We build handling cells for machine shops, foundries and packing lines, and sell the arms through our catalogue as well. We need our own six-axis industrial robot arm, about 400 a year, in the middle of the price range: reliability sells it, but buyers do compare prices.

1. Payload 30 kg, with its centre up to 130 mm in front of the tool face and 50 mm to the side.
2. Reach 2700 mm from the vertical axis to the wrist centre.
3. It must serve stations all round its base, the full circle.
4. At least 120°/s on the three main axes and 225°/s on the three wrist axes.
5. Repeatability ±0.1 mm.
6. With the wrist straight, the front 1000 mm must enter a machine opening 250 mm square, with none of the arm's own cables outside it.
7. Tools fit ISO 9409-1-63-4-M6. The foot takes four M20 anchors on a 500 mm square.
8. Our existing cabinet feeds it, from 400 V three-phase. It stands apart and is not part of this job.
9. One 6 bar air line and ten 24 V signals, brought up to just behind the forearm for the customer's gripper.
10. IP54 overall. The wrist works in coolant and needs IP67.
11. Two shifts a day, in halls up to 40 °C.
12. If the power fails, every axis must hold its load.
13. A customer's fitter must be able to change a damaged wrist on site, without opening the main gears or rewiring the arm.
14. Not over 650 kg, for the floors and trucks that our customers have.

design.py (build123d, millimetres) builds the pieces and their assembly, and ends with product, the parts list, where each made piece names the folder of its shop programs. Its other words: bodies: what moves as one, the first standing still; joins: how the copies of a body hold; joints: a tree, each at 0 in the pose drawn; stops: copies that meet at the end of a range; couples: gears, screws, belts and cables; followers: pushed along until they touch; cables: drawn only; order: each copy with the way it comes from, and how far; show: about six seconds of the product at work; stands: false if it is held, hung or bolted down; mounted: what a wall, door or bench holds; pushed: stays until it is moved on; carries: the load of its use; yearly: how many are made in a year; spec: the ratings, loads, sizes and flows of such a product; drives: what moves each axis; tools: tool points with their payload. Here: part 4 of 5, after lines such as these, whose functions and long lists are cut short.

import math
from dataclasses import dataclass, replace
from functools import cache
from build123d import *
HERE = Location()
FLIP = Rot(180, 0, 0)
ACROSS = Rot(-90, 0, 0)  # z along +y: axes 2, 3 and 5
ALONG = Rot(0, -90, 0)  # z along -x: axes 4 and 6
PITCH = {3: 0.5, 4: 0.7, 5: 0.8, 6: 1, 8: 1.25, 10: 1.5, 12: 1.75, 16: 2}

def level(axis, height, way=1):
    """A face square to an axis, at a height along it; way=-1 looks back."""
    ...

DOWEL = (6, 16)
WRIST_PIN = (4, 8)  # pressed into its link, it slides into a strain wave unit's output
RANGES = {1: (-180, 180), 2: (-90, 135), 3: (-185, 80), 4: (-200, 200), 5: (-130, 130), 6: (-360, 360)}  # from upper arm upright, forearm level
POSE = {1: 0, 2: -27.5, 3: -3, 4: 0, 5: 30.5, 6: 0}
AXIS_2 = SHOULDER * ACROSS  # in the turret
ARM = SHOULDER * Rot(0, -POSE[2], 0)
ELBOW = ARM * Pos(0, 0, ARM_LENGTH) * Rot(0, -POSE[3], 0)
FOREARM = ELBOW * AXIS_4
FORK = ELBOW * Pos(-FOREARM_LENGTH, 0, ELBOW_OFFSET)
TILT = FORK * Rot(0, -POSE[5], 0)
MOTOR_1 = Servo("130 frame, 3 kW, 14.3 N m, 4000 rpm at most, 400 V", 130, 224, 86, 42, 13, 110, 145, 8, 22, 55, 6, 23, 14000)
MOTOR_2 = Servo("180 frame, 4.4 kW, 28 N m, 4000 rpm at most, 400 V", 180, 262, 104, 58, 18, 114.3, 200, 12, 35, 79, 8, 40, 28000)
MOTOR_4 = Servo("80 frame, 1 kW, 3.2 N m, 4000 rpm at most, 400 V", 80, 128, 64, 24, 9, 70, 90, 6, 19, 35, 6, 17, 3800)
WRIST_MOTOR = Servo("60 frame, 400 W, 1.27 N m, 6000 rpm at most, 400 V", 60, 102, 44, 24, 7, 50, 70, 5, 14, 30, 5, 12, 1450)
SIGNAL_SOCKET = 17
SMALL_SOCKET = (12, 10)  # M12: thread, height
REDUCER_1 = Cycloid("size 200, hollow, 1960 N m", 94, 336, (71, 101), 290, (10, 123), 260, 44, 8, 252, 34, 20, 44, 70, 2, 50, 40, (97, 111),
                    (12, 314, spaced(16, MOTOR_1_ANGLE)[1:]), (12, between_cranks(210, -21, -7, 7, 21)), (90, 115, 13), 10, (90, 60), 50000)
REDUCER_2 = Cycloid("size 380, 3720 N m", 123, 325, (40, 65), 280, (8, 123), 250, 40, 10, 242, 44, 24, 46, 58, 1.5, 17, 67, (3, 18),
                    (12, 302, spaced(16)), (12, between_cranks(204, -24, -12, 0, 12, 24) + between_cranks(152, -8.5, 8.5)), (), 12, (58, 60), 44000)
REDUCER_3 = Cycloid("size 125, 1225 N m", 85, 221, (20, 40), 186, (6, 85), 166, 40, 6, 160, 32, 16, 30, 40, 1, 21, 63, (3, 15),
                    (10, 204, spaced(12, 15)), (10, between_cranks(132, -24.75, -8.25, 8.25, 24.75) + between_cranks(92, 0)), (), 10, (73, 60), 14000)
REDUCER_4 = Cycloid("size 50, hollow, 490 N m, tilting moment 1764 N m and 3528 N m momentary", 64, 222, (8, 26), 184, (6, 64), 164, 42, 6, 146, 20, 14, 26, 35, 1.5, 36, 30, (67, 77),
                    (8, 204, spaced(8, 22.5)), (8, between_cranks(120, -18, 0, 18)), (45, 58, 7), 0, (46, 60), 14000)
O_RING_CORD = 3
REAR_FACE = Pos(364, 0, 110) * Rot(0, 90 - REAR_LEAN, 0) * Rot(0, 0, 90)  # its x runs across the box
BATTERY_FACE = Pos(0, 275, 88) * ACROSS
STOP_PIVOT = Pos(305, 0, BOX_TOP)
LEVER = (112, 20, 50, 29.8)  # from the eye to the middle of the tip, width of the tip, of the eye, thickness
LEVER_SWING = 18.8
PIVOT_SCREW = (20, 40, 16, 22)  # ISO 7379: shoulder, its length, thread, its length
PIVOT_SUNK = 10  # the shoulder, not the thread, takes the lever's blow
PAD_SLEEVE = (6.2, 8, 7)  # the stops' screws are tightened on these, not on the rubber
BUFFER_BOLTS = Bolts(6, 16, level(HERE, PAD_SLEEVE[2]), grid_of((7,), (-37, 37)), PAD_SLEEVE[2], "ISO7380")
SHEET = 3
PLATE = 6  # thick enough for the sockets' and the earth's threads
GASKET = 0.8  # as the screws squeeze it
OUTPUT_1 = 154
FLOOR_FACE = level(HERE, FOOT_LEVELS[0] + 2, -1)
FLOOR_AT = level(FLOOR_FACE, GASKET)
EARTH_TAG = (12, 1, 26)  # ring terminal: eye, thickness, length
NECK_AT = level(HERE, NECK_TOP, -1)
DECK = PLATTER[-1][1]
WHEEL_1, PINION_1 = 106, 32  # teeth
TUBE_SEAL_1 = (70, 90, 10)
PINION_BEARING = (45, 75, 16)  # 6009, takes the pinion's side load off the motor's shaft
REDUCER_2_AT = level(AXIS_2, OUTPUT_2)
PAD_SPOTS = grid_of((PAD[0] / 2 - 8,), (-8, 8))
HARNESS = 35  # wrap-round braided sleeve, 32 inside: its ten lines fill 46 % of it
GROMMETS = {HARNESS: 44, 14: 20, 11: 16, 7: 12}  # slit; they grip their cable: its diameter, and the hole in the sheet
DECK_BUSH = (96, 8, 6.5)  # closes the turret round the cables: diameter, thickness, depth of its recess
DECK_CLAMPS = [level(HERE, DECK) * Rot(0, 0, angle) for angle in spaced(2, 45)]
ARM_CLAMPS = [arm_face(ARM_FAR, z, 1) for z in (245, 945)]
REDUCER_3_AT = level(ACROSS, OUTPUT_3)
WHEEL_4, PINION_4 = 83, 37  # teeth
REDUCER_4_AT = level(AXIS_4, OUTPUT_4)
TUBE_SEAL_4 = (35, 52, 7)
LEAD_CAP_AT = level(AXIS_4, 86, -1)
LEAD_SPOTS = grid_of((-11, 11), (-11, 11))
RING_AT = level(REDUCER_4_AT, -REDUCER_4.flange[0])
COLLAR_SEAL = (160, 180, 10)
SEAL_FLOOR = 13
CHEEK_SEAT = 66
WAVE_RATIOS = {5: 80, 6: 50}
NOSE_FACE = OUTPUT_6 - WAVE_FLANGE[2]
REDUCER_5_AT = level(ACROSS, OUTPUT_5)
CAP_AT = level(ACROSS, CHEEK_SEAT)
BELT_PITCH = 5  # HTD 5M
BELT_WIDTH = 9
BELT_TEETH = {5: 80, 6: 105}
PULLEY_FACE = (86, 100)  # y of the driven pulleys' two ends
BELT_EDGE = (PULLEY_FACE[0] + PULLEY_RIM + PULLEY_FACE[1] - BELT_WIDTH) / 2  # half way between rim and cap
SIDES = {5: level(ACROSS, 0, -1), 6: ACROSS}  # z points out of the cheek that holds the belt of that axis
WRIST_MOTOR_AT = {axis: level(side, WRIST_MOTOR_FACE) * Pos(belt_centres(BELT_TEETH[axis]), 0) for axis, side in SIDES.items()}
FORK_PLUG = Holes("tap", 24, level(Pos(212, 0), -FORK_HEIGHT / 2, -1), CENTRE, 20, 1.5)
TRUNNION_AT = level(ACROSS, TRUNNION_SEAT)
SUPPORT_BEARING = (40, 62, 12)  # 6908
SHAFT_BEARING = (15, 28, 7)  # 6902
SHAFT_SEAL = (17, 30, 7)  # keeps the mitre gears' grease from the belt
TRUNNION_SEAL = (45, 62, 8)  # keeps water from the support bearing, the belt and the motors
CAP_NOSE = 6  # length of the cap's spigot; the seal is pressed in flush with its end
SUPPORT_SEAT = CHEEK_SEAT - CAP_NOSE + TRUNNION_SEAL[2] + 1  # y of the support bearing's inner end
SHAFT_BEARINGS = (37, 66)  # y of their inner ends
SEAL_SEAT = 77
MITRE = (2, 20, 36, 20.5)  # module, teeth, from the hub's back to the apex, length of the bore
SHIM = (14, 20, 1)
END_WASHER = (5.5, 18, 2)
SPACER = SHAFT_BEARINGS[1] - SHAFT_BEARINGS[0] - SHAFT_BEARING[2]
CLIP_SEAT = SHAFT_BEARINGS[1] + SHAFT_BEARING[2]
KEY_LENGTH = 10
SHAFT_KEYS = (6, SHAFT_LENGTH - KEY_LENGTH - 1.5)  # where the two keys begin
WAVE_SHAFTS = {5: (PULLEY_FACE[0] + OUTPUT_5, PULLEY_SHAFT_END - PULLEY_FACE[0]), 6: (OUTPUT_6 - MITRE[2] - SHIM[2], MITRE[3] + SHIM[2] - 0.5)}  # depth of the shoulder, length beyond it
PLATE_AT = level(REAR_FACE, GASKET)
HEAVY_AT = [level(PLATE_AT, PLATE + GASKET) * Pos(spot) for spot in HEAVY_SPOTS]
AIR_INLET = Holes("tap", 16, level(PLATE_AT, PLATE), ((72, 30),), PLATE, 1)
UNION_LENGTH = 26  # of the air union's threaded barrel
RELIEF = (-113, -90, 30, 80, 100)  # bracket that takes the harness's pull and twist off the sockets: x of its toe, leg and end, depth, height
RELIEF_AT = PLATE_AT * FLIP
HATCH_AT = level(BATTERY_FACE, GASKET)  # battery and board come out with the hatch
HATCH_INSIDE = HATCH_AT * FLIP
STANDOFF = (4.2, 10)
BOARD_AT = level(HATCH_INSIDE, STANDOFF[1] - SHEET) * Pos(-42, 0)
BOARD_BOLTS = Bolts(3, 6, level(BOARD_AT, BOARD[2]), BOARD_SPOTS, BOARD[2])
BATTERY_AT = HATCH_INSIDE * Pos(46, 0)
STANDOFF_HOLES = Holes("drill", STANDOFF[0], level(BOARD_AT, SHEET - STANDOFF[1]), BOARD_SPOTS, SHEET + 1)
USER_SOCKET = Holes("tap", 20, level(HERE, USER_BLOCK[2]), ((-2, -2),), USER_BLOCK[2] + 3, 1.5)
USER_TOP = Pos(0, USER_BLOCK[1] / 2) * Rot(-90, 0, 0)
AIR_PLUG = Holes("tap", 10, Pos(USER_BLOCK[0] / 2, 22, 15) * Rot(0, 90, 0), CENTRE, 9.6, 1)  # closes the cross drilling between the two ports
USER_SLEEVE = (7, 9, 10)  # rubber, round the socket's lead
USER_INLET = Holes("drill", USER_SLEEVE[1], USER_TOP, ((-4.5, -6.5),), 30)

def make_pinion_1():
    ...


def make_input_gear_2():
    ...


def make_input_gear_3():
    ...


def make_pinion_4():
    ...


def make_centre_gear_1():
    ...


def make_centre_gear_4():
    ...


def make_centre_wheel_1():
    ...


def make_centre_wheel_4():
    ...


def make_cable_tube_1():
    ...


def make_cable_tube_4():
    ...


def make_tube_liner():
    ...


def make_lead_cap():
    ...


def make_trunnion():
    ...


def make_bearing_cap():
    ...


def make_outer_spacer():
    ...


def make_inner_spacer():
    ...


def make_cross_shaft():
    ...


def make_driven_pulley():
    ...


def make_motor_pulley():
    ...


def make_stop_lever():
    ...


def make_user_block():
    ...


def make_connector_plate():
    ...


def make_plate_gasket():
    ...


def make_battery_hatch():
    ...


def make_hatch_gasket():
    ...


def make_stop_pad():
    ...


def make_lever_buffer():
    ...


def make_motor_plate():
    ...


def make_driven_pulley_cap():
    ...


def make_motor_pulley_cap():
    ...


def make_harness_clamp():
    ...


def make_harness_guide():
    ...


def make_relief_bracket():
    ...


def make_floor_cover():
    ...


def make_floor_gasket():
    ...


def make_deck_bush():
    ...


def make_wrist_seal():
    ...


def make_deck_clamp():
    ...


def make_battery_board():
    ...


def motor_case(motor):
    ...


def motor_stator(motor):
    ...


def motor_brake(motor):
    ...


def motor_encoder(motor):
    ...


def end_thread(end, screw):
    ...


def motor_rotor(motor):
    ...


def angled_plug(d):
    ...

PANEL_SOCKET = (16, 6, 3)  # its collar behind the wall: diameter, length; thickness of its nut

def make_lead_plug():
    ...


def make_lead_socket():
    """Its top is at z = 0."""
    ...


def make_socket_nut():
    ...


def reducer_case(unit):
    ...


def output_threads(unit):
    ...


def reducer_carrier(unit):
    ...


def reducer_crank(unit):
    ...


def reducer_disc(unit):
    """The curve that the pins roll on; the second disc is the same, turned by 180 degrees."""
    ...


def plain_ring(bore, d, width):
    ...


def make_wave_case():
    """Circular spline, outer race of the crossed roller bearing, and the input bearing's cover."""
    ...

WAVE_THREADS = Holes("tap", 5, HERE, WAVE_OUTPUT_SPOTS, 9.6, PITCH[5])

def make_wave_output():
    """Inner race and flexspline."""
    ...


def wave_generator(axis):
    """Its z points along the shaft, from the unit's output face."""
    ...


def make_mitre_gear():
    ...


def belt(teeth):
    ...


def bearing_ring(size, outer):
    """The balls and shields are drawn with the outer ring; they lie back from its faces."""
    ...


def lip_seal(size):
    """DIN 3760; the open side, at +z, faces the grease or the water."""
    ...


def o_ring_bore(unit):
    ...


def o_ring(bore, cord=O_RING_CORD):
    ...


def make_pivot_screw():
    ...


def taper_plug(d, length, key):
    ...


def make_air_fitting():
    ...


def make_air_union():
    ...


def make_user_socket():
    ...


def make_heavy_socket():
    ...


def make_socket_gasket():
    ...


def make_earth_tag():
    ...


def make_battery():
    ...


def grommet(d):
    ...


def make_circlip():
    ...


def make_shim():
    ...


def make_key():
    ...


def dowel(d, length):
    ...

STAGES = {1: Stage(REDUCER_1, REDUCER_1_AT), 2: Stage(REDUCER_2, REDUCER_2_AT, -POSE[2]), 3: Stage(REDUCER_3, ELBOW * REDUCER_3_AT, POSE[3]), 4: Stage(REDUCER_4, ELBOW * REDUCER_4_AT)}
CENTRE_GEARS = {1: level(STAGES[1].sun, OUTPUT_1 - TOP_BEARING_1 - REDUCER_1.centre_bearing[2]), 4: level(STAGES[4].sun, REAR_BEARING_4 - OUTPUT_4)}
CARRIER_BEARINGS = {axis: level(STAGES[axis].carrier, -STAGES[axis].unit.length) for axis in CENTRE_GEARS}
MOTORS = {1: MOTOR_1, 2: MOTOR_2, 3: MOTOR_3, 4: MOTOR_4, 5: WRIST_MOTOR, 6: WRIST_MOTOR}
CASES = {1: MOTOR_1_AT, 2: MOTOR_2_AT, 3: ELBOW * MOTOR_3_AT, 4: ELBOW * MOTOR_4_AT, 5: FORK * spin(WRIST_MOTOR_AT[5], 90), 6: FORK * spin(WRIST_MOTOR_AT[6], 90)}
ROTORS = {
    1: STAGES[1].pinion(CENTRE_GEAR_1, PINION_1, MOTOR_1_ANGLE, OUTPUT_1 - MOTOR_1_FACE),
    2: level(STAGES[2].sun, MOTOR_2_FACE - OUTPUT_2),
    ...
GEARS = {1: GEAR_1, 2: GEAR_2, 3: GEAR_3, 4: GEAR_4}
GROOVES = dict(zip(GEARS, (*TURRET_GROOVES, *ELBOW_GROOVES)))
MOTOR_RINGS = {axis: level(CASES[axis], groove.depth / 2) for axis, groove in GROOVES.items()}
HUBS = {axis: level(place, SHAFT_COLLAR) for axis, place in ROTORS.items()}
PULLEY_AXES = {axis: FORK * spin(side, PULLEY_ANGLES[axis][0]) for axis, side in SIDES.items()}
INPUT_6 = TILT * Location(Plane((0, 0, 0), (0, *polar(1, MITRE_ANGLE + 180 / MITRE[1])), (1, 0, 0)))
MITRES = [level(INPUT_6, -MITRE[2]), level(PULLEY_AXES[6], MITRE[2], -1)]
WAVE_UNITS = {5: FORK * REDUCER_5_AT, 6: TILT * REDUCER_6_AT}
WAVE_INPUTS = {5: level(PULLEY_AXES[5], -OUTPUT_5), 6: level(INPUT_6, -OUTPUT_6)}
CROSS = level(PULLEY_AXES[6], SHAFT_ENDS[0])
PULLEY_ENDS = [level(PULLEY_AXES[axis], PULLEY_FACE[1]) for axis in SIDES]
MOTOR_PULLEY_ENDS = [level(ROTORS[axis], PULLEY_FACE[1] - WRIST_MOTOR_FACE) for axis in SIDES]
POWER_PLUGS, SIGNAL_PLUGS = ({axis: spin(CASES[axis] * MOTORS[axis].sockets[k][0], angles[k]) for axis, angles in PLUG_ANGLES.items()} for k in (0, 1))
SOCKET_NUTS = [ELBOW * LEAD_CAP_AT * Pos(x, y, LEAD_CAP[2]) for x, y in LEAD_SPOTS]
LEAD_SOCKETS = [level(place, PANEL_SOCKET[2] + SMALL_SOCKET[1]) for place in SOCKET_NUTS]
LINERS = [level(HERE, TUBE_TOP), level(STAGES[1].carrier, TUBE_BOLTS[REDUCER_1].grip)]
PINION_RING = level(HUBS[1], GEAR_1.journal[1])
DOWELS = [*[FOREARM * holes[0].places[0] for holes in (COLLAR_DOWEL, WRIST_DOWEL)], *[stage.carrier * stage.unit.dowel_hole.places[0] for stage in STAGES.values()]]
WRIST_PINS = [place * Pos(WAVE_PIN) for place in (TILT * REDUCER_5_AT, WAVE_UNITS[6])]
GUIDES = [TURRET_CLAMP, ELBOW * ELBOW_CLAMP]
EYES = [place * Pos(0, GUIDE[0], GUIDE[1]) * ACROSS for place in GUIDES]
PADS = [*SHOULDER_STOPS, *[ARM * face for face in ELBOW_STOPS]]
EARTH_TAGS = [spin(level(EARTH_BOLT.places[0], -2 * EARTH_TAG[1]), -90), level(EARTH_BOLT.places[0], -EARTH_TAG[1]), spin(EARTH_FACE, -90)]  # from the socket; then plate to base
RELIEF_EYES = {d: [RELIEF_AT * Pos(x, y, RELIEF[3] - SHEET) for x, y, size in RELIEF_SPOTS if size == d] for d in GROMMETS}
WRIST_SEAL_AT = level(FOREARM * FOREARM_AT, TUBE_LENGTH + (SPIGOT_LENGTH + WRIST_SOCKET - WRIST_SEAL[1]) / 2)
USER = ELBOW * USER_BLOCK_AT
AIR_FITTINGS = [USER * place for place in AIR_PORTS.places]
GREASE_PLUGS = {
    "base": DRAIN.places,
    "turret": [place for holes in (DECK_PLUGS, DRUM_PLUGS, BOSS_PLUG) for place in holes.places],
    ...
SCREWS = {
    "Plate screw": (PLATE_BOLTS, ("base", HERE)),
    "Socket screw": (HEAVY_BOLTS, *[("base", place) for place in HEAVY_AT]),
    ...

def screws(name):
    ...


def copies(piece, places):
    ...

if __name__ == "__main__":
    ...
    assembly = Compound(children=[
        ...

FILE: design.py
        CASES[4] * motor_brake(MOTOR_4),  # Motor 4 brake-1
        CASES[4] * motor_encoder(MOTOR_4),  # Motor 4 encoder-1
        ROTORS[4] * motor_rotor(MOTOR_4),  # Motor 4 rotor-1
        *copies(motor_case(WRIST_MOTOR), [CASES[5], CASES[6]]),  # Wrist motor case
        *copies(motor_stator(WRIST_MOTOR), [CASES[5], CASES[6]]),  # Wrist motor stator
        *copies(motor_brake(WRIST_MOTOR), [CASES[5], CASES[6]]),  # Wrist motor brake
        *copies(motor_encoder(WRIST_MOTOR), [CASES[5], CASES[6]]),  # Wrist motor encoder
        *copies(motor_rotor(WRIST_MOTOR), [ROTORS[5], ROTORS[6]]),  # Wrist motor rotor
        STAGES[1].case * reducer_case(REDUCER_1),  # Reducer 1 case-1
        STAGES[1].carrier * reducer_carrier(REDUCER_1),  # Reducer 1 carrier-1
        *copies(reducer_crank(REDUCER_1), STAGES[1].cranks),  # Reducer 1 crank
        *copies(reducer_disc(REDUCER_1), STAGES[1].discs),  # Reducer 1 disc
        *copies(plain_ring(*REDUCER_1.race), STAGES[1].bearings),  # Reducer 1 main bearing
        STAGES[1].seal * lip_seal(REDUCER_1.output_seal),  # Reducer 1 output seal-1
        STAGES[1].o_ring * o_ring(o_ring_bore(REDUCER_1)),  # O-ring 1-1
        MOTOR_RINGS[1] * o_ring(GROOVES[1].bore, GROOVES[1].cord),  # Motor O-ring 1-1
        STAGES[2].case * reducer_case(REDUCER_2),  # Reducer 2 case-1
        STAGES[2].carrier * reducer_carrier(REDUCER_2),  # Reducer 2 carrier-1
        *copies(reducer_crank(REDUCER_2), STAGES[2].cranks),  # Reducer 2 crank
        *copies(reducer_disc(REDUCER_2), STAGES[2].discs),  # Reducer 2 disc
        *copies(plain_ring(*REDUCER_2.race), STAGES[2].bearings),  # Reducer 2 main bearing
        STAGES[2].seal * lip_seal(REDUCER_2.output_seal),  # Reducer 2 output seal-1
        STAGES[2].o_ring * o_ring(o_ring_bore(REDUCER_2)),  # O-ring 2-1
        MOTOR_RINGS[2] * o_ring(GROOVES[2].bore, GROOVES[2].cord),  # Motor O-ring 2-1
        STAGES[3].case * reducer_case(REDUCER_3),  # Reducer 3 case-1
        STAGES[3].carrier * reducer_carrier(REDUCER_3),  # Reducer 3 carrier-1
        *copies(reducer_crank(REDUCER_3), STAGES[3].cranks),  # Reducer 3 crank
        *copies(reducer_disc(REDUCER_3), STAGES[3].discs),  # Reducer 3 disc
        *copies(plain_ring(*REDUCER_3.race), STAGES[3].bearings),  # Reducer 3 main bearing
        STAGES[3].seal * lip_seal(REDUCER_3.output_seal),  # Reducer 3 output seal-1
        STAGES[3].o_ring * o_ring(o_ring_bore(REDUCER_3)),  # O-ring 3-1
        MOTOR_RINGS[3] * o_ring(GROOVES[3].bore, GROOVES[3].cord),  # Motor O-ring 3-1
        STAGES[4].case * reducer_case(REDUCER_4),  # Reducer 4 case-1
        STAGES[4].carrier * reducer_carrier(REDUCER_4),  # Reducer 4 carrier-1
        *copies(reducer_crank(REDUCER_4), STAGES[4].cranks),  # Reducer 4 crank
        *copies(reducer_disc(REDUCER_4), STAGES[4].discs),  # Reducer 4 disc
        *copies(plain_ring(*REDUCER_4.race), STAGES[4].bearings),  # Reducer 4 main bearing
        STAGES[4].o_ring * o_ring(o_ring_bore(REDUCER_4)),  # O-ring 4-1
        MOTOR_RINGS[4] * o_ring(GROOVES[4].bore, GROOVES[4].cord),  # Motor O-ring 4-1
        CARRIER_BEARINGS[1] * bearing_ring(REDUCER_1.centre_bearing, False),  # Reducer 1 inner race-1
        CENTRE_GEARS[1] * bearing_ring(REDUCER_1.centre_bearing, False),  # Centre bearing 1 inner ring-1
        CARRIER_BEARINGS[1] * bearing_ring(REDUCER_1.centre_bearing, True),  # Reducer 1 outer race-1
        CENTRE_GEARS[1] * bearing_ring(REDUCER_1.centre_bearing, True),  # Centre bearing 1 outer ring-1
        CENTRE_GEARS[1] * make_centre_gear_1(),  # Centre gear 1-1
        CENTRE_GEARS[1] * make_centre_wheel_1(),  # Centre wheel 1-1
        HUBS[1] * make_pinion_1(),  # Pinion 1-1
        PINION_RING * bearing_ring(PINION_BEARING, False),  # Pinion bearing inner ring-1
        PINION_RING * bearing_ring(PINION_BEARING, True),  # Pinion bearing outer ring-1
        STAGES[1].carrier * make_cable_tube_1(),  # Cable tube 1-1
        *copies(make_tube_liner(), LINERS),  # Tube liner
        level(CENTRE_GEARS[1], -TUBE_SEAL_1[2] - 4) * lip_seal(TUBE_SEAL_1),  # Tube seal 1-1
        CARRIER_BEARINGS[4] * bearing_ring(REDUCER_4.centre_bearing, False),  # Reducer 4 inner race-1
        CENTRE_GEARS[4] * bearing_ring(REDUCER_4.centre_bearing, False),  # Centre bearing 4 inner ring-1
        CARRIER_BEARINGS[4] * bearing_ring(REDUCER_4.centre_bearing, True),  # Reducer 4 outer race-1
        CENTRE_GEARS[4] * bearing_ring(REDUCER_4.centre_bearing, True),  # Centre bearing 4 outer ring-1
        CENTRE_GEARS[4] * make_centre_gear_4(),  # Centre gear 4-1
        CENTRE_GEARS[4] * make_centre_wheel_4(),  # Centre wheel 4-1
        HUBS[4] * make_pinion_4(),  # Pinion 4-1
        STAGES[4].carrier * make_cable_tube_4(),  # Cable tube 4-1
        level(CENTRE_GEARS[4], -TUBE_SEAL_4[2] - 1) * lip_seal(TUBE_SEAL_4),  # Tube seal 4-1
        HUBS[2] * make_input_gear_2(),  # Input gear 2-1
        HUBS[3] * make_input_gear_3(),  # Input gear 3-1
        ELBOW * level(RING_AT, SEAL_FLOOR + COLLAR_SEAL[2], -1) * lip_seal(COLLAR_SEAL),  # Collar seal-1
        WAVE_UNITS[5] * make_wave_case(),  # Reducer 5 case-1
        TILT * REDUCER_5_AT * make_wave_output(),  # Reducer 5 flexspline-1
        WAVE_INPUTS[5] * wave_generator(5),  # Reducer 5 wave generator-1
        WAVE_UNITS[6] * make_wave_case(),  # Reducer 6 case-1
        WAVE_UNITS[6] * make_wave_output(),  # Reducer 6 flexspline-1
        WAVE_INPUTS[6] * wave_generator(6),  # Reducer 6 wave generator-1
        *copies(make_mitre_gear(), MITRES),  # Mitre gear
        *copies(make_shim(), [level(place, -SHIM[2]) for place in MITRES]),  # Shim
        *copies(plain_ring(*END_WASHER), [level(place, MITRE[3]) for place in MITRES]),  # End washer
        CROSS * make_cross_shaft(),  # Cross shaft-1
        *copies(make_key(), [level(CROSS, start) for start in SHAFT_KEYS]),  # Key
        TILT * TRUNNION_AT * make_trunnion(),  # Trunnion-1

        *copies(bearing_ring(SHAFT_BEARING, False), [TILT * level(ACROSS, y) for y in SHAFT_BEARINGS]),  # Shaft bearing inner ring
        *copies(bearing_ring(SHAFT_BEARING, True), [TILT * level(ACROSS, y) for y in SHAFT_BEARINGS]),  # Shaft bearing outer ring
        TILT * level(ACROSS, SHAFT_BEARINGS[1] - SPACER) * make_outer_spacer(),  # Outer spacer-1
        TILT * level(ACROSS, SHAFT_BEARINGS[1] - SPACER) * make_inner_spacer(),  # Inner spacer-1
        TILT * level(ACROSS, CLIP_SEAT) * make_circlip(),  # Circlip-1
        TILT * level(ACROSS, SEAL_SEAT + SHAFT_SEAL[2], -1) * lip_seal(SHAFT_SEAL),  # Shaft seal-1
        FORK * CAP_AT * make_bearing_cap(),  # Bearing cap-1
        FORK * level(ACROSS, SUPPORT_SEAT) * bearing_ring(SUPPORT_BEARING, False),  # Support bearing inner ring-1
        FORK * level(ACROSS, SUPPORT_SEAT) * bearing_ring(SUPPORT_BEARING, True),  # Support bearing outer ring-1
        FORK * level(CAP_AT, TRUNNION_SEAL[2] - CAP_NOSE, -1) * lip_seal(TRUNNION_SEAL),  # Trunnion seal-1
        *copies(make_driven_pulley(), [level(place, PULLEY_FACE[0]) for place in PULLEY_AXES.values()]),  # Driven pulley
        *copies(make_driven_pulley_cap(), PULLEY_ENDS),  # Driven pulley cap
        *copies(make_motor_pulley(), [HUBS[5], HUBS[6]]),  # Motor pulley
        *copies(make_motor_pulley_cap(), MOTOR_PULLEY_ENDS),  # Motor pulley cap
        *copies(make_motor_plate(), [FORK * place for place in WRIST_MOTOR_AT.values()]),  # Motor plate
        FORK * level(SIDES[5], BELT_EDGE) * belt(BELT_TEETH[5]),  # Belt 5-1
        FORK * level(SIDES[6], BELT_EDGE) * belt(BELT_TEETH[6]),  # Belt 6-1
        *copies(dowel(*DOWEL), DOWELS),  # Dowel
        *copies(dowel(*WRIST_PIN), WRIST_PINS),  # Wrist pin
        FORK * level(FORK_PLUG.face, -3) * taper_plug(FORK_PLUG.d, 12, 12),  # Fork plug-1
        *copies(taper_plug(10, 8, 5), [place for places in GREASE_PLUGS.values() for place in places]),  # Grease plug
        level(STOP_PIVOT, 0.1) * make_stop_lever(),  # Stop lever-1
        level(STOP_PIVOT, -PIVOT_SUNK) * make_pivot_screw(),  # Pivot screw-1
        *copies(make_stop_pad(), PADS),  # Stop pad
        *copies(plain_ring(*PAD_SLEEVE), [*[face * Pos(spot) for face in PADS for spot in PAD_SPOTS], *[STOP_PIVOT * Pos(spot) for spot in BUFFER_BOLTS.spots]]),  # Pad sleeve
        STOP_PIVOT * make_lever_buffer(),  # Lever buffer-1
        PLATE_AT * make_connector_plate(),  # Connector plate-1
        REAR_FACE * make_plate_gasket(),  # Plate gasket-1
        HEAVY_AT[0] * make_heavy_socket(),  # Power socket-1
        HEAVY_AT[1] * make_heavy_socket(),  # Signal socket-1
        *copies(make_socket_gasket(), [level(place, -GASKET) for place in HEAVY_AT]),  # Socket gasket
        *copies(make_earth_tag(), EARTH_TAGS),  # Earth tag
        AIR_INLET.places[0] * make_air_union(),  # Air union-1
        RELIEF_AT * make_relief_bracket(),  # Relief bracket-1
        FLOOR_AT * make_floor_cover(),  # Floor cover-1
        FLOOR_FACE * make_floor_gasket(),  # Floor gasket-1
        level(HERE, DECK - DECK_BUSH[2]) * make_deck_bush(),  # Deck bush-1
        *copies(make_deck_clamp(), DECK_CLAMPS),  # Deck clamp
        WRIST_SEAL_AT * make_wrist_seal(),  # Wrist seal-1
        HATCH_AT * make_battery_hatch(),  # Battery hatch-1
        BATTERY_FACE * make_hatch_gasket(),  # Hatch gasket-1
        BOARD_AT * make_battery_board(),  # Battery board-1
        *copies(plain_ring(BOARD_BOLTS.size, *STANDOFF), [level(place, -SHEET) for place in STANDOFF_HOLES.places]),  # Standoff
        BATTERY_AT * make_battery(),  # Battery-1
        *copies(make_harness_clamp(), [ARM * face for face in ARM_CLAMPS]),  # Harness clamp
        *copies(make_harness_guide(), GUIDES),  # Harness guide
        *copies(grommet(HARNESS), [*RELIEF_EYES[HARNESS], *EYES]),  # Grommet 35
        *copies(grommet(14), RELIEF_EYES[14]),  # Grommet 14
        *copies(grommet(11), RELIEF_EYES[11]),  # Grommet 11
        *copies(grommet(7), RELIEF_EYES[7]),  # Grommet 7
        USER * make_user_block(),  # User block-1
        USER * USER_SOCKET.places[0] * make_user_socket(),  # User socket-1
        level(USER * USER_INLET.places[0], -USER_SLEEVE[2]) * plain_ring(*USER_SLEEVE),  # Cable sleeve-1
        *copies(make_air_fitting(), AIR_FITTINGS),  # Air fitting
        *copies(angled_plug(MOTOR_1.socket), [POWER_PLUGS[1], POWER_PLUGS[3]]),  # Power plug
        POWER_PLUGS[2] * angled_plug(MOTOR_2.socket),  # Shoulder plug-1
        *copies(angled_plug(SIGNAL_SOCKET), [*[SIGNAL_PLUGS[axis] for axis in GEARS], POWER_PLUGS[4]]),  # Small plug
        *copies(angled_plug(WRIST_MOTOR.socket), [plugs[axis] for axis in SIDES for plugs in (POWER_PLUGS, SIGNAL_PLUGS)]),  # Wrist plug
        ELBOW * LEAD_CAP_AT * make_lead_cap(),  # Lead cap-1
        *copies(make_lead_socket(), LEAD_SOCKETS),  # Lead socket
        *copies(make_socket_nut(), SOCKET_NUTS),  # Socket nut
        *copies(make_lead_plug(), LEAD_SOCKETS),  # Lead plug
        *screws("Plate screw"),  # Plate screw
        *screws("Socket screw"),  # Socket screw
        *screws("Earth screw"),  # Earth screw
        *screws("Base earth screw"),  # Base earth screw
        *screws("Relief screw"),  # Relief screw
        *screws("Floor screw"),  # Floor screw
        *screws("Hatch screw"),  # Hatch screw
        *screws("Board screw"),  # Board screw
        *screws("Battery screw"),  # Battery screw
        *screws("Output screw 1"),  # Output screw 1
        *screws("Output screw 2"),  # Output screw 2
        *screws("Output screw 3"),  # Output screw 3
        *screws("Output screw 4"),  # Output screw 4
        *screws("Output screw 5"),  # Output screw 5
        *screws("Output screw 6"),  # Output screw 6
        *screws("Case screw 1"),  # Case screw 1
        *screws("Case screw 2"),  # Case screw 2
        *screws("Case screw 3"),  # Case screw 3
        *screws("Case screw 4"),  # Case screw 4
        *screws("Case screw 5"),  # Case screw 5
        *screws("Case screw 6"),  # Case screw 6
        *screws("Motor screw 1"),  # Motor screw 1
        *screws("Motor screw 2"),  # Motor screw 2
        *screws("Motor screw 3"),  # Motor screw 3
        *screws("Motor screw 4"),  # Motor screw 4
        *screws("Gear screw 1"),  # Gear screw 1
        *screws("Gear screw 2"),  # Gear screw 2
        *screws("Gear screw 3"),  # Gear screw 3
        *screws("Gear screw 4"),  # Gear screw 4
        *screws("Tube screw 1"),  # Tube screw 1
        *screws("Tube screw 4"),  # Tube screw 4
        *screws("Wrist motor screw"),  # Wrist motor screw
        *screws("Motor plate screw"),  # Motor plate screw
        *screws("Pulley screw"),  # Pulley screw
        *screws("Mitre screw"),  # Mitre screw
        *screws("Forearm screw"),  # Forearm screw
        *screws("Wrist screw"),  # Wrist screw
        *screws("Cap screw"),  # Cap screw
        *screws("Trunnion screw"),  # Trunnion screw
        *screws("Cover screw"),  # Cover screw
        *screws("Pad screw"),  # Pad screw
        *screws("Buffer screw"),  # Buffer screw
        *screws("Deck screw"),  # Deck screw
        *screws("Lead cap screw"),  # Lead cap screw
        *screws("Clamp screw"),  # Clamp screw
        *screws("Guide screw"),  # Guide screw
        *screws("Block screw"),  # Block screw
    ])

# ---------------------------------------------------------------- the product: pieces

YELLOW = "#f0ac1c paint"
# The foundry supplies the iron stress relieved, and the A356 heat treated to T6
IRON, ALLOY, GEAR_STEEL, SHEET_STEEL, PLATE_STEEL = "ductile iron", "aluminium A356", "case-hardening steel 16MnCr5", "steel DC01", "mild steel S235"
MADE = {
    **dict.fromkeys(("Base", "Neck ring", "Turret", "Upper arm", "Elbow housing", "Seal ring", "Collar"), (IRON, YELLOW)),
    **dict.fromkeys(("Forearm", "Wrist fork", "Wrist cover", "Tilt housing"), (ALLOY, YELLOW)),
    **dict.fromkeys(("Pinion 1", "Input gear 2", "Input gear 3", "Pinion 4", "Centre gear 1", "Centre gear 4", "Centre wheel 1", "Centre wheel 4"), (GEAR_STEEL, "steel")),
    **dict.fromkeys(("Cable tube 1", "Cable tube 4", "Trunnion", "Tool flange"), ("steel C45", "blackened steel")),
    **dict.fromkeys(("Cross shaft", "Outer spacer", "Inner spacer"), ("steel C45", "steel")),
    **dict.fromkeys(("Bearing cap", "Driven pulley", "Motor pulley"), ("aluminium 6061-T6", "aluminium")),
    **dict.fromkeys(("Motor plate", "Driven pulley cap", "Motor pulley cap", "Harness guide", "Relief bracket"), (PLATE_STEEL, "zinc steel")),
    **dict.fromkeys(("Harness clamp", "Floor cover"), (SHEET_STEEL, "zinc steel")),
    **dict.fromkeys(("Connector plate", "Battery hatch"), (PLATE_STEEL, YELLOW)),
    **dict.fromkeys(("Plate gasket", "Hatch gasket", "Cover gasket", "Floor gasket", "Deck bush", "Wrist seal"), ("rubber NBR", "black rubber")),
    "Stop lever": ("steel C45", YELLOW),
    "Stop pad": ("rubber NBR", "#e0a020 rubber"),
    "User block": ("aluminium 6061-T6", "black paint"),
    "Battery board": ("FR4", "green"),
    "Lever buffer": ("rubber NBR", "#e0a020 rubber"),
    "Lead cap": ("aluminium 6061-T6", "black paint"),
    "Tube liner": ("acetal (POM)", "white plastic"),
    "Deck clamp": (PLATE_STEEL, "zinc steel"),
}


def tapped(*groups):
    return [{"male": False, "d": holes.d, "pitch": holes.pitch, "from": point(place), "to": point(level(place, -holes.depth))} for holes in groups for place in holes.places]


def threaded(d, pitch, length):
    return [{"male": True, "d": d, "pitch": pitch, "from": [0, 0, 0], "to": [0, 0, -length]}]


def coupling_thread(male, d, top=HERE, length=9):
    """Of a round plug's coupling nut, or of its socket."""
    return {"male": male, "d": d, "pitch": 1.5 if d > 30 else 1, "from": point(top), "to": point(level(top, -length))}


def point(place):
    return list(place.position)


def way(place, sign=1):
    return list(place.z_axis.direction * sign)


def bought(name, finish="steel", material="steel", **more):
    return {"bought": name, "finish": finish, "material": material, **more}


def motor_pieces(name, motor):
    unit = f"AC servo motor with 24 V brake and absolute encoder, {motor.rating}"
    shares = {"case": (0.38, "black paint"), "stator": (0.3, "copper"), "brake": (0.07, "steel"), "encoder": (0.02, "black plastic"), "rotor": (0.23, "steel")}
    pieces = {f"{name} {part}": bought(unit, finish, grams=round(share * motor.grams)) for part, (share, finish) in shares.items()}
    pieces[f"{name} rotor"]["threads"] = tapped(end_thread(motor.shaft_length, motor.end_screw))
    pieces[f"{name} case"]["threads"] = [coupling_thread(True, d, top) for top, d in motor.sockets]
    return pieces


def cycloid_pieces(axis):
    unit = STAGES[axis].unit
    name = f"cycloidal reducer with main bearings{' and rotary shaft seal (lip seal DIN 3760)' * bool(unit.seal)}, {unit.rating}"
    shares = {"case": 0.29, "carrier": 0.38, "crank": 0.025, "disc": 0.11, "main bearing": 0.015, **({"inner race": 0.001, "outer race": 0.004} if unit.centre_bearing else {})}
    pieces = {f"Reducer {axis} {part}": bought(name, grams=round(share * unit.grams)) for part, share in shares.items()}
    pieces[f"Reducer {axis} carrier"]["threads"] = tapped(*output_threads(unit))
    if unit.seal:
        pieces[f"Reducer {axis} output seal"] = bought(name, "black rubber", "rubber NBR")
    rings = {f"O-ring {axis}": (o_ring_bore(unit), O_RING_CORD), f"Motor O-ring {axis}": (GROOVES[axis].bore, GROOVES[axis].cord)}
    return {**pieces, **{ring: bought("ORING {}x{}".format(*size), "black rubber", "rubber NBR") for ring, size in rings.items()}}


def wave_pieces(axis):
    name = f"strain wave reducer, size 25, {WAVE_RATIOS[axis]} to 1, with crossed roller bearing and input shaft"
    return {f"Reducer {axis} case": bought(name, "blackened steel", grams=900), f"Reducer {axis} flexspline": bought(name, grams=400, threads=tapped(WAVE_THREADS)),
            f"Reducer {axis} wave generator": bought(name, grams=280, threads=tapped(end_thread(sum(WAVE_SHAFTS[axis]), 5)))}


def bearing_pieces(name, number):
    return {f"{name} {ring} ring": bought(number) for ring in ("inner", "outer")}


def seal(size):
    return bought("shaft seal DIN 3760 A {}x{}x{}".format(*size), "black rubber", "rubber NBR")


MOTOR_NAMES = {1: "Motor 1", 2: "Motor 2", 3: "Motor 3", 4: "Motor 4", 5: "Wrist motor", 6: "Wrist motor"}
PAINTED_OVER = ("Forearm screw", "Cover screw")
PIECES = {
    **{name: {"folder": name.lower().replace(" ", "_"), "material": material, "finish": finish} for name, (material, finish) in MADE.items()},
    **{name: {"bought": f"{bolts.standard} M{bolts.size}x{bolts.length}", "finish": YELLOW if name in PAINTED_OVER else "blackened steel"} for name, (bolts, *_) in SCREWS.items()},
    **{name: piece for axis, motor in MOTORS.items() for name, piece in motor_pieces(MOTOR_NAMES[axis], motor).items()},
    **{name: piece for axis in STAGES for name, piece in cycloid_pieces(axis).items()},
    **wave_pieces(5), **wave_pieces(6),
    **bearing_pieces("Centre bearing 1", "ball bearing 6818 C3, 90x115x13"), **bearing_pieces("Centre bearing 4", "ball bearing 6809 C3, 45x58x7"), **bearing_pieces("Pinion bearing", "ball bearing 6009 C3, 45x75x16"),
    **bearing_pieces("Support bearing", "sealed ball bearing 6908 C3, 40x62x12"), **bearing_pieces("Shaft bearing", "sealed ball bearing 6902 C3, 15x28x7"),
    "Tube seal 1": seal(TUBE_SEAL_1), "Tube seal 4": seal(TUBE_SEAL_4), "Collar seal": seal(COLLAR_SEAL), "Shaft seal": seal(SHAFT_SEAL), "Trunnion seal": seal(TRUNNION_SEAL),
    **{f"Belt {axis}": bought(f"timing belt HTD {BELT_PITCH * teeth}-5M-{BELT_WIDTH}", "black rubber", "rubber CR") for axis, teeth in BELT_TEETH.items()},
    "Mitre gear": bought("hardened mitre gear, module {}, {} teeth, bore 14 with keyway".format(*MITRE)),
    "Shim": bought("shim ring {}x{}x{} with key notch".format(*SHIM)),
    "End washer": bought("shaft end washer {}x{}x{}".format(*END_WASHER)),
    "Key": bought(f"parallel key DIN 6885 A 5x5x{KEY_LENGTH}"),
    "Circlip": bought("internal circlip DIN 472 28x1.2", "blackened steel", "spring steel", flexible=True),
    **{name: bought("dowel pin ISO 8734 {}x{}".format(*size)) for name, size in (("Dowel", DOWEL), ("Wrist pin", WRIST_PIN))},
    "Fork plug": bought("taper screw plug DIN 906 M24x1.5", YELLOW, threads=threaded(FORK_PLUG.d, FORK_PLUG.pitch, 12)),
    "Grease plug": bought("taper screw plug DIN 906 M10x1", "blackened steel", threads=threaded(10, 1, 8)),
    "Pivot screw": bought("shoulder screw ISO 7379 20x40 M16", "blackened steel", threads=threaded(PIVOT_SCREW[2], PITCH[PIVOT_SCREW[2]], PIVOT_SCREW[3])),
    "Power socket": bought("heavy-duty connector 24B, bulkhead housing with a modular insert, 500 V, 6 poles of 40 A and 32 of 16 A", "grey paint", "aluminium", grams=380),
    "Signal socket": bought("heavy-duty connector 24B, bulkhead housing with a modular insert, 250 V, 72 poles of 10 A", "grey paint", "aluminium", grams=350),
    "Socket gasket": bought("flange gasket for a 24B bulkhead housing", "black rubber", "rubber NBR"),
    "Earth tag": bought("ring terminal M6, 6 mm2", "tin", "copper"),
    "Standoff": {"bought": f"STANDOFF M3x{STANDOFF[1]}"},
    "Battery": bought("encoder battery pack 3.6 V 17 Ah, two primary C cells in a holder", "black plastic", "ABS", grams=140),
    **{f"Grommet {d}": bought(f"slit gripping rubber grommet for a {hole} mm hole, {hole} x {d}, {SHEET} mm panel", "black rubber", "rubber EPDM") for d, hole in GROMMETS.items()},
    "Cable sleeve": bought("rubber cable sleeve {}x{}x{}".format(*USER_SLEEVE), "black rubber", "rubber CR"),
    "Pad sleeve": bought("distance sleeve {}x{}x{}".format(*PAD_SLEEVE), "zinc steel"),
    "Air union": bought("push-in bulkhead union M16x1 for 8 mm hose, 10 bar", "nickel", "brass", threads=threaded(AIR_INLET.d, AIR_INLET.pitch, UNION_LENGTH)),
    "User socket": bought("circular panel socket M20, 12 poles, 24 V 2 A", "nickel", "brass", threads=threaded(USER_SOCKET.d, USER_SOCKET.pitch, 9)),
    "Air fitting": bought("push-in fitting M10x1 for 8 mm hose, 10 bar", "black plastic", "brass", threads=threaded(10, 1, 7)),
    "Power plug": bought("keyed angled motor plug M23, 630 V 30 A", "black plastic", "zinc", grams=120, threads=[coupling_thread(False, MOTOR_1.socket)]),
    "Shoulder plug": bought("keyed angled motor plug M40, 630 V 70 A", "black plastic", "zinc", grams=380, threads=[coupling_thread(False, MOTOR_2.socket)]),
    "Small plug": bought("keyed angled plug M17, 630 V 14 A", "black plastic", "zinc", grams=60, threads=[coupling_thread(False, SIGNAL_SOCKET)]),
    **{name: bought(f"keyed {form} plug M12, 630 V 8 A, IP67", "black plastic", "zinc", grams=25, threads=[coupling_thread(False, SMALL_SOCKET[0])]) for name, form in (("Wrist plug", "angled"), ("Lead plug", "straight"))},
    "Lead socket": bought("keyed panel socket M12, rear mounting, 630 V 8 A, IP67", "nickel", "brass", threads=[coupling_thread(True, SMALL_SOCKET[0], length=SMALL_SOCKET[1] + PANEL_SOCKET[2] + 1)]),
    "Socket nut": bought("lock nut M12x1 for a panel socket", "nickel", "brass", threads=[coupling_thread(False, SMALL_SOCKET[0], level(HERE, PANEL_SOCKET[2]), PANEL_SOCKET[2])]),
}

# ---------------------------------------------------------------- bodies and joints


def one(*names):
    return [f"{name}-1" for name in names]


def some(name, *numbers):
    return [f"{name}-{number}" for number in numbers]


def screw_sets(name):
    """For each set of these screws: its body, a place that looks out along them, and its copies."""
    bolts, *sets = SCREWS[name]
    count = len(bolts.spots)
    return [(body, place * bolts.seat, some(name, *range(k * count + 1, (k + 1) * count + 1))) for k, (body, place) in enumerate(sets)]


def motor_parts(axis, *parts):
    return [f"{MOTOR_NAMES[axis]} {part}-{2 if axis == 6 else 1}" for part in parts]


def reducer_parts(axis, part, count=1):
    return some(f"Reducer {axis} {part}", *range(1, count + 1))


def output_seal(axis):
    return reducer_parts(axis, "output seal") if STAGES[axis].unit.seal else []


CARRIER_DOWELS = {axis: f"Dowel-{axis + 2}" for axis in STAGES}
STILL = ("case", "stator", "brake", "encoder")
LINKS = ("base", "turret", "arm", "elbow", "forearm", "tilt", "flange")
MOTOR_LINKS = {1: "turret", 2: "turret", 3: "elbow", 4: "elbow", 5: "forearm", 6: "forearm"}
CASE_LINKS = {1: "turret", 2: "turret", 3: "elbow", 4: "elbow"}
CARRIER_LINKS = {1: "base", 2: "arm", 3: "arm", 4: "forearm"}
GEAR_NAMES = {1: "Pinion 1-1", 2: "Input gear 2-1", 3: "Input gear 3-1", 4: "Pinion 4-1"}
PLUG_NAMES = {1: ("Power plug-1", "Small plug-1"), 2: ("Shoulder plug-1", "Small plug-2"), 3: ("Power plug-2", "Small plug-3"), 4: ("Small plug-5", "Small plug-4"),
              5: some("Wrist plug", 1, 2), 6: some("Wrist plug", 3, 4)}
SOCKET_NUMBERS = range(1, len(LEAD_SPOTS) + 1)
GREASED = [(body, place) for body, places in GREASE_PLUGS.items() for place in places]
RELIEF_GROMMETS = [copy for d, eyes in RELIEF_EYES.items() for copy in some(f"Grommet {d}", *range(1, len(eyes) + 1))]
# The belts stand with the fork, and both races of each main bearing are one ring that stands with its case
BODIES = {
    "base": [*one("Base", "Cable tube 1", "Reducer 1 outer race", "Pivot screw", "Lever buffer", "Connector plate", "Plate gasket", "Power socket", "Signal socket", "Air union", "Relief bracket",
                  "Floor cover", "Floor gasket", "Battery hatch", "Hatch gasket", "Battery board", "Battery"), *some("Standoff", 1, 2, 3, 4), *some("Socket gasket", 1, 2), *some("Earth tag", 1, 2, 3),
             *some("Pad sleeve", 9, 10), *some("Tube liner", 1, 2), *RELIEF_GROMMETS],
    "turret": [*one("Turret", "Neck ring", "Centre bearing 1 outer ring", "Pinion bearing outer ring", "Tube seal 1", "Deck bush", "Harness guide"), "Grommet 35-2",
               *some("Deck clamp", 1, 2), *some("Stop pad", 1, 2), *some("Pad sleeve", 1, 2, 3, 4)],
    "arm": [*one("Upper arm"), *some("Stop pad", 3, 4), *some("Pad sleeve", 5, 6, 7, 8), *some("Harness clamp", 1, 2)],
    "elbow": [*one("Elbow housing", "Seal ring", "Collar seal", "Centre bearing 4 outer ring", "Tube seal 4", "User block", "User socket", "Cable sleeve", "Lead cap"), *some("Air fitting", 1, 2),
              "Harness guide-2", "Grommet 35-3", *[copy for name in ("Lead socket", "Socket nut", "Lead plug") for copy in some(name, *SOCKET_NUMBERS)]],
    "forearm": [*one("Forearm", "Collar", "Wrist fork", "Wrist seal", "Fork plug", "Cable tube 4", "Reducer 4 outer race", "Reducer 5 case", "Bearing cap", "Support bearing outer ring", "Trunnion seal", "Belt 5", "Belt 6"),
                *[copy for name in ("Dowel", "Wrist cover", "Cover gasket", "Motor plate") for copy in some(name, 1, 2)]],
    "tilt": [*one("Tilt housing", "Reducer 5 flexspline", "Reducer 6 case", "Trunnion", "Outer spacer", "Circlip", "Shaft seal", "Support bearing inner ring", "Wrist pin"), *some("Shaft bearing outer ring", 1, 2)],
    "flange": [*one("Tool flange", "Reducer 6 flexspline"), "Wrist pin-2"],
    "lever": one("Stop lever"),
    **{f"rotor {axis}": [*motor_parts(axis, "rotor"), GEAR_NAMES[axis]] for axis in GEARS},
    **{f"rotor {axis}": [*motor_parts(axis, "rotor"), f"Motor pulley-{axis - 4}", f"Motor pulley cap-{axis - 4}"] for axis in SIDES},
    **{f"centre gear {axis}": one(f"Centre gear {axis}", f"Centre wheel {axis}", f"Centre bearing {axis} inner ring", f"Reducer {axis} inner race") for axis in CENTRE_GEARS},
    **{f"{part} {axis}.{k}": [f"Reducer {axis} {part}-{k}"] for axis in STAGES for part, count in (("crank", 3), ("disc", 2)) for k in range(1, count + 1)},
    "input 5": one("Reducer 5 wave generator", "Driven pulley", "Driven pulley cap"),
    "input 6": one("Reducer 6 wave generator", "Mitre gear", "Shim", "End washer"),
    "cross shaft": [*one("Cross shaft", "Inner spacer"), *some("Key", 1, 2), *some("Shaft bearing inner ring", 1, 2),
                    *[f"{name}-2" for name in ("Mitre gear", "Shim", "End washer", "Driven pulley", "Driven pulley cap")]],
}
BODIES["rotor 1"] += one("Pinion bearing inner ring")
for axis, link in MOTOR_LINKS.items():
    BODIES[link] += [*motor_parts(axis, *STILL), *PLUG_NAMES[axis]]
for axis in STAGES:
    BODIES[CASE_LINKS[axis]] += [*reducer_parts(axis, "case"), *reducer_parts(axis, "main bearing", 2), *output_seal(axis), *one(f"O-ring {axis}", f"Motor O-ring {axis}")]
    BODIES[CARRIER_LINKS[axis]] += [*reducer_parts(axis, "carrier"), CARRIER_DOWELS[axis]]
for number, (link, _) in enumerate(GREASED, 1):
    BODIES[link] += some("Grease plug", number)
for body, _, names in [entry for name in SCREWS for entry in screw_sets(name)]:
    BODIES[body] += names


def hinge(name, on, moves, place, **more):
    return {"name": name, "type": "hinge", "on": on, "moves": moves, "at": point(place), "axis": way(place), **more}


def idler(body, on, place):
    return hinge(body, on, body, place)


AXES = {1: level(HERE, OUTPUT_1), 2: REDUCER_2_AT * FLIP, 3: ELBOW * REDUCER_3_AT * FLIP, 4: ELBOW * REDUCER_4_AT, 5: FORK * SIDES[5], 6: WAVE_UNITS[6]}
CARRIER_SENSE = {1: 1, 2: -1, 3: 1, 4: 1}  # of a reducer's carrier against its case, for a positive move of the axis
JOINTS = [
    *[hinge(f"axis {axis}", LINKS[axis - 1], LINKS[axis], place, range=[limit - POSE[axis] for limit in RANGES[axis]]) for axis, place in AXES.items()],
    hinge("stop lever", "base", "lever", level(STOP_PIVOT, LEVER[3] / 2), range=[-LEVER_SWING, LEVER_SWING]),
    *[idler(f"rotor {axis}", MOTOR_LINKS[axis], place) for axis, place in ROTORS.items()],
    *[idler(f"centre gear {axis}", CASE_LINKS[axis], place) for axis, place in CENTRE_GEARS.items()],
    *[idler(f"crank {axis}.{k}", CARRIER_LINKS[axis], level(place, -stage.unit.plate)) for axis, stage in STAGES.items() for k, place in enumerate(stage.cranks, 1)],
    *[idler(f"disc {axis}.{k}", f"crank {axis}.1", place) for axis, stage in STAGES.items() for k, place in enumerate(stage.eccentrics, 1)],
    idler("input 5", "forearm", level(PULLEY_AXES[5], CHEEK_SEAT)), idler("input 6", "tilt", level(INPUT_6, -NOSE_FACE)), idler("cross shaft", "tilt", level(PULLEY_AXES[6], CHEEK_SEAT)),
]


def cycloid_couples(axis):
    unit, sense, name = STAGES[axis].unit, CARRIER_SENSE[axis], f"Reducer {axis}"
    moved, sun = f"{name} {'case' if CASE_LINKS[axis] == LINKS[axis] else 'carrier'}-1", f"centre gear {axis}" if unit.centre_bearing else f"rotor {axis}"
    couples = [{"follows": f"disc {axis}.{k}", "drive": f"axis {axis}", "ratio": sense * unit.pins, "between": [f"{name} disc-{k}", moved], "unit": True} for k in (1, 2)]
    couples += [{"follows": f"crank {axis}.{k}", "drive": f"disc {axis}.1", "ratio": -1, "between": [f"{name} crank-{k}", f"{name} disc-1"], "unit": True} for k in (1, 2, 3)]
    couples += [{"follows": sun, "drive": f"crank {axis}.1", "ratio": -unit.ratio / unit.pins, "between": [BODIES[sun][0 if unit.centre_bearing else 1], f"{name} crank-1"], "planet": True}]
    if unit.centre_bearing:
        wheel, pinion = (WHEEL_1, PINION_1) if axis == 1 else (WHEEL_4, PINION_4)
        couples += [{"follows": f"rotor {axis}", "drive": sun, "ratio": -wheel / pinion, "between": [GEAR_NAMES[axis], f"Centre wheel {axis}-1"]}]
    return couples


COUPLES = [
    *[couple for axis in STAGES for couple in cycloid_couples(axis)],
    *[{"follows": f"input {axis}", "drive": f"axis {axis}", "ratio": sense * WAVE_RATIOS[axis], "between": one(f"Reducer {axis} wave generator", f"Reducer {axis} flexspline"), "unit": True} for axis, sense in ((5, -1), (6, 1))],
    {"follows": "cross shaft", "drive": "input 6", "ratio": 1, "between": some("Mitre gear", 2, 1)},
    *[{"follows": f"rotor {axis}", "drive": drive, "between": [f"Motor pulley-{axis - 4}", f"Driven pulley-{axis - 4}"], "belt": f"Belt {axis}-1"} for axis, drive in ((5, "input 5"), (6, "cross shaft"))],
]
# The motor's torque times the ratio, less a fifth (a third in the wrist) for losses; no peak is over what its reducer bears. The controller holds axis 3 to 2200 N m, to spare the bearings of reducer 4.
RATINGS = {1: (1370, 4100, 172), 2: (3550, 7500, 134), 3: (920, 2200, 186), 4: (200, 600, 255), 5: (82, 178, 330), 6: (51, 127, 407)}  # rated and peak N m, degrees a second
DRIVES = [{"joint": f"axis {axis}", "by": motor_parts(axis, "stator", "rotor"), "rated": rated, "peak": peak, "speed": speed, "brake": True, **({"with": "axis 5"} if axis == 6 else {})}
          for axis, (rated, peak, speed) in RATINGS.items()]
# The centre wheels are heated and shrunk on. Flange sealant, undrawn, closes the carriers' faces, the tubes' flanges, both ends of the forearm, the cap behind axis 4 and the wrist's bolted joints
JOINS = [
    *[[*one(*pair), "press"] for pair in (
        ("Tube seal 1", "Turret"), ("Tube seal 4", "Elbow housing"), ("Collar seal", "Seal ring"), ("Shaft seal", "Trunnion"), ("Trunnion seal", "Bearing cap"),
        ("Centre bearing 1 inner ring", "Centre gear 1"), ("Centre bearing 4 inner ring", "Centre gear 4"), ("Pinion bearing inner ring", "Pinion 1"), ("Support bearing outer ring", "Bearing cap"),
        ("Dowel", "Collar"), ("Wrist pin", "Tilt housing"), ("Centre wheel 1", "Centre gear 1"), ("Centre wheel 4", "Centre gear 4"), ("Cable sleeve", "User block"))],
    ["Dowel-2", "Forearm-1", "press"], ["Wrist pin-2", "Tool flange-1", "press"],
    *[[copy, f"Reducer {axis} carrier-1", "press"] for axis, copy in CARRIER_DOWELS.items()],
    *[[f"{name}-{k}", seat, "press"] for name, seat in (("Shaft bearing inner ring", "Cross shaft-1"), ("Tube liner", "Cable tube 1-1")) for k in (1, 2)],
    *[[standoff, "Battery hatch-1", "press"] for standoff in some("Standoff", 1, 2, 3, 4)],
    *[[f"Grommet 35-{k + 1}", f"Harness guide-{k}", "snap"] for k in (1, 2)],
    *[[copy, "Relief bracket-1", "snap"] for copy in RELIEF_GROMMETS],
    ["Circlip-1", "Trunnion-1", "snap"],
]

# ---------------------------------------------------------------- order of assembly


def put(names, place=None, travel=0):
    """A step: the copies come in along the z of a place, from its positive side or, if travel is negative, from the other."""
    names = [names] if isinstance(names, str) else list(names)
    return {"put": names, **({"from": way(place, math.copysign(1, travel)), "travel": abs(travel)} if travel else {})}


def group(name, steps, place, travel):
    return [{"group": name, "steps": steps}, put(f"@{name}", place, travel)]


def fasten(name, which=0):
    _, place, names = screw_sets(name)[which]
    return put(names, place, SCREWS[name][0].length + 15)


def grease(link):
    return [put(f"Grease plug-{number}", place, 12) for number, (body, place) in enumerate(GREASED, 1) if body == link and place != USER * AIR_PLUG.face]


def bearing(name, number=1):
    return [f"{name} {ring} ring-{number}" for ring in ("outer", "inner")]


def fit_reducer(axis):
    stage = STAGES[axis]
    parts = [copy for part, count in (("case", 1), ("carrier", 1), ("crank", 3), ("disc", 2), ("main bearing", 2)) for copy in reducer_parts(axis, part, count)]
    races = one(f"Reducer {axis} outer race", f"Reducer {axis} inner race") if stage.unit.centre_bearing else []
    steps = [put([*parts, *output_seal(axis), *races]), {"put": one(f"O-ring {axis}"), "in_place": "opened"}, put(CARRIER_DOWELS[axis], stage.case, 20)]
    if races:
        lined = group("lined tube", [put("Cable tube 1-1"), *[put(f"Tube liner-{k}", place, 50) for k, place in enumerate(LINERS, 1)]], stage.case, 220)
        steps += [*(lined if axis == 1 else [put(one(f"Cable tube {axis}"), stage.case, 220)]), fasten(f"Tube screw {axis}")]
    return group(f"reducer {axis}", steps, stage.case, 230)


def fit_centre_gear(axis):
    place = CENTRE_GEARS[axis]
    gear = [put(one(f"Centre gear {axis}")), put(one(f"Centre wheel {axis}"), place, -40), put(bearing(f"Centre bearing {axis}"), place, -20)]
    return [put(one(f"Tube seal {axis}"), place, 130), *group(f"centre gear {axis}", gear, place, 130)]


def fit_plugs(axis):
    return [put(plug, places[axis], 12) for plug, places in zip(PLUG_NAMES[axis], (POWER_PLUGS, SIGNAL_PLUGS))]


def fit_motor(axis):
    gear = [put(GEAR_NAMES[axis], HUBS[axis], 70)]
    if GEARS[axis].journal:
        gear = group("pinion", [put(GEAR_NAMES[axis]), put(bearing("Pinion bearing"), HUBS[axis], -70)], HUBS[axis], 70)
    steps = [put(motor_parts(axis, *STILL, "rotor")), *gear, fasten(f"Gear screw {axis}")]
    return [put(one(f"Motor O-ring {axis}"), CASES[axis], -10), *group(f"motor {axis}", steps, CASES[axis], -GEARS[axis].length - 60), fasten(f"Motor screw {axis}")]


def fit_guide(number):
    return [put(f"Harness guide-{number}", GUIDES[number - 1], 30), fasten("Guide screw", number - 1)]


def fit_pads(*numbers):
    return [step for k in numbers for step in (put(f"Stop pad-{k}", PADS[k - 1], 20), put(some("Pad sleeve", 2 * k - 1, 2 * k), PADS[k - 1], 20), fasten("Pad screw", k - 1))]


def fit_mitre(number):
    return [*[put(f"{name}-{number}", MITRES[number - 1], 30) for name in ("Shim", "Mitre gear", "End washer")], fasten("Mitre screw", number - 1)]


def wave_parts(axis):
    return one(*[f"Reducer {axis} {part}" for part in ("case", "flexspline", "wave generator")])


def fit_belt_drive(axis):
    k, side = axis - 4, FORK * SIDES[axis]
    motor = [put(motor_parts(axis, *STILL, "rotor")), put(f"Motor plate-{k}", side, 40), fasten("Wrist motor screw", k - 1), put(f"Motor pulley-{k}", side, 40)]
    return [*group(f"motor {axis}", motor, side, 170), fasten("Motor plate screw", k - 1), *fit_plugs(axis), put(f"Driven pulley-{k}", side, 30), put(f"Belt {axis}-1", side, 30),
            put([f"Driven pulley cap-{k}", f"Motor pulley cap-{k}"], side, 10), fasten("Pulley screw", k - 1), fasten("Pulley screw", k + 1)]

def fit_cover(axis):
    k, side = axis - 4, FORK * SIDES[axis]
    return [put(f"Cover gasket-{k}", side, 40), put(f"Wrist cover-{k}", side, 40), fasten("Cover screw", k - 1)]


FAR = FORK * ACROSS
TURRET_STEPS = [put("Turret-1"), *fit_centre_gear(1), put("Neck ring-1", NECK_AT, 40), *fit_reducer(1), fasten("Case screw 1"), *fit_guide(1), *fit_pads(1, 2), *grease("turret")]
ARM_STEPS = [put("Upper arm-1"), *fit_pads(3, 4), *grease("arm")]
USER_STEPS = [put("User block-1"), put("User socket-1", USER, 15), put([*some("Air fitting", 1, 2), "Cable sleeve-1"], USER * USER_TOP, 12),
              put(f"Grease plug-{GREASED.index(('elbow', USER * AIR_PLUG.face)) + 1}", USER * AIR_PLUG.face, 12)]
ELBOW_STEPS = [
    put("Elbow housing-1"), *fit_reducer(3), fasten("Case screw 3"), *fit_motor(3), *fit_centre_gear(4), *fit_reducer(4),
    *group("seal ring", [put("Seal ring-1"), put("Collar seal-1", FOREARM, 20)], FOREARM, 30), fasten("Case screw 4"), *fit_motor(4),
    *group("collar", [put("Collar-1"), put("Dowel-1", FOREARM, 20)], FOREARM, 40), fasten("Output screw 4"),
    *group("user block", USER_STEPS, USER, 30), fasten("Block screw"), *fit_guide(2), *grease("elbow"),
]
SHAFT_STEPS = [put("Cross shaft-1"), put(bearing("Shaft bearing", 2), FAR, -80), put(one("Inner spacer", "Outer spacer"), FAR, -70), put(bearing("Shaft bearing", 1), FAR, -40)]
TRUNNION_STEPS = [put("Trunnion-1"), *group("cross shaft", SHAFT_STEPS, FAR, 80), {"put": one("Circlip"), "in_place": "opened"},  # squeezed with pliers
                  put("Shaft seal-1", FAR, 30), put("Shim-2", MITRES[1], 30), put(some("Key", 1, 2), CROSS * Rot(0, 90, 0), 8), *fit_mitre(2)[1:]]
CAP_STEPS = [put("Bearing cap-1"), put(bearing("Support bearing"), FAR, -30), put("Trunnion seal-1", FAR, -20)]
WRIST_STEPS = [
    put("Wrist fork-1"), *group("tilt housing", [put("Tilt housing-1"), put("Wrist pin-1", FAR, -12), *grease("tilt")], FORK * ALONG, 140),
    put(wave_parts(5), FAR, -60), fasten("Case screw 5"), fasten("Output screw 5"),
    *group("reducer 6", [put(wave_parts(6)), *fit_mitre(1)], WAVE_UNITS[6], 80), fasten("Case screw 6"),
    *group("tool flange", [put("Tool flange-1"), put("Wrist pin-2", WAVE_UNITS[6], -12)], WAVE_UNITS[6], 20), fasten("Output screw 6"),
    *group("trunnion", TRUNNION_STEPS, FAR, 80), fasten("Trunnion screw"), *group("bearing cap", CAP_STEPS, FAR, 50), fasten("Cap screw"),
    *fit_belt_drive(5), *fit_belt_drive(6), put("Fork plug-1", FORK * FORK_PLUG.face, 20), put("Wrist seal-1", FOREARM, -20),
]
FOREARM_STEPS = [put("Forearm-1"), put("Dowel-2", FOREARM, 20), *group("wrist", WRIST_STEPS, FOREARM, 30), fasten("Wrist screw")]
PLATE_STEPS = [put("Connector plate-1"), put(some("Socket gasket", 1, 2), PLATE_AT, 10), put(one("Power socket", "Signal socket"), PLATE_AT, 30), fasten("Socket screw", 0), fasten("Socket screw", 1),
               put("Air union-1", PLATE_AT, 35), *[put(f"Earth tag-{k}", RELIEF_AT, 15) for k in (1, 2)], fasten("Earth screw"),
               *group("relief bracket", [put("Relief bracket-1"), put(RELIEF_GROMMETS, RELIEF_AT, 12)], RELIEF_AT, 30), fasten("Relief screw")]
HATCH_STEPS = [put("Battery hatch-1"), put(some("Standoff", 1, 2, 3, 4), HATCH_AT, 15), put("Battery board-1", HATCH_INSIDE, 15), fasten("Board screw"), put("Battery-1", HATCH_INSIDE, 15), fasten("Battery screw")]
REAR = ELBOW * LEAD_CAP_AT
LEAD_CAP_STEPS = [put("Lead cap-1"), put(some("Lead socket", *SOCKET_NUMBERS), REAR, -70), put(some("Socket nut", *SOCKET_NUMBERS), REAR, 20)]
LEAD_CAP_WAY = [list(6 * REAR.z_axis.direction), [0, 3, 0], list(150 * REAR.z_axis.direction)]  # past the socket of motor 4
DECK_WAYS = ([[0, 0, 30], [10, -26, 0], [0, 0, 420]], [[0, 0, 450]])  # the first clamp lies under the drum
HARNESS_STEPS = [
    {"group": "lead cap", "steps": LEAD_CAP_STEPS}, {"put": ["@lead cap"], "path": LEAD_CAP_WAY}, fasten("Lead cap screw"), put(some("Lead plug", *SOCKET_NUMBERS), REAR, 12),
    *[step for axis in GEARS for step in fit_plugs(axis)],
    *[step for k in (1, 2) for step in (put(f"Grommet 35-{k + 1}", EYES[k - 1], 12), put(f"Harness clamp-{k}", ARM * ARM_CLAMPS[k - 1], 40), fasten("Clamp screw", k - 1))],
    put("Deck bush-1", HERE, 20), *[{"put": names, "path": path} for k, path in enumerate(DECK_WAYS, 1) for names in (some("Deck clamp", k), some("Deck screw", 2 * k - 1, 2 * k))],
    put("Floor gasket-1", FLOOR_AT, 20), put("Floor cover-1", FLOOR_AT, 20), fasten("Floor screw"),
]
# The base stands on trestles until its floor cover is on. The harness comes finished and tested, and is laid when the links are together: the modules of the two heavy sockets
# go down the tube of axis 1 one by one and clip into their frames, the small plugs pass the arm's slots, and eyes, grommets and bush take the cables from the side
ORDER = [
    put("Base-1"), put("Lever buffer-1", HERE, 50), put(some("Pad sleeve", 9, 10), HERE, 40), fasten("Buffer screw"), put("Stop lever-1", HERE, 50), put("Pivot screw-1", HERE, 70), *grease("base"),
    *group("turret", TURRET_STEPS, HERE, 110), fasten("Output screw 1"),
    *fit_motor(1), *fit_reducer(2), fasten("Case screw 2"), *fit_motor(2),
    *group("upper arm", ARM_STEPS, AXIS_2, 120), fasten("Output screw 2"), *group("elbow", ELBOW_STEPS, AXIS_2, -60), fasten("Output screw 3"),
    *group("forearm", FOREARM_STEPS, FOREARM, 30), fasten("Forearm screw"), *fit_cover(5), *fit_cover(6), *HARNESS_STEPS,
    put("Earth tag-3", REAR_FACE, 90), fasten("Base earth screw"), put("Plate gasket-1", REAR_FACE, 20), *group("connector plate", PLATE_STEPS, REAR_FACE, 90), fasten("Plate screw"),
    put("Hatch gasket-1", BATTERY_FACE, 20), *group("battery hatch", HATCH_STEPS, BATTERY_FACE, 50), fasten("Hatch screw"),
]


UP, DOWN, BACK, FRONT, NEAR = (0, 0, 1), (0, 0, -1), (1, 0, 0), (-1, 0, 0), (0, -1, 0)
TAG_END = (EARTH_TAG[2] - 6, 0, 3.3)
TERMINALS = PLATE + GASKET - 18
SLEEVE_MOUTH = RELIEF[3] - 10
LOOP_HEIGHT = 88
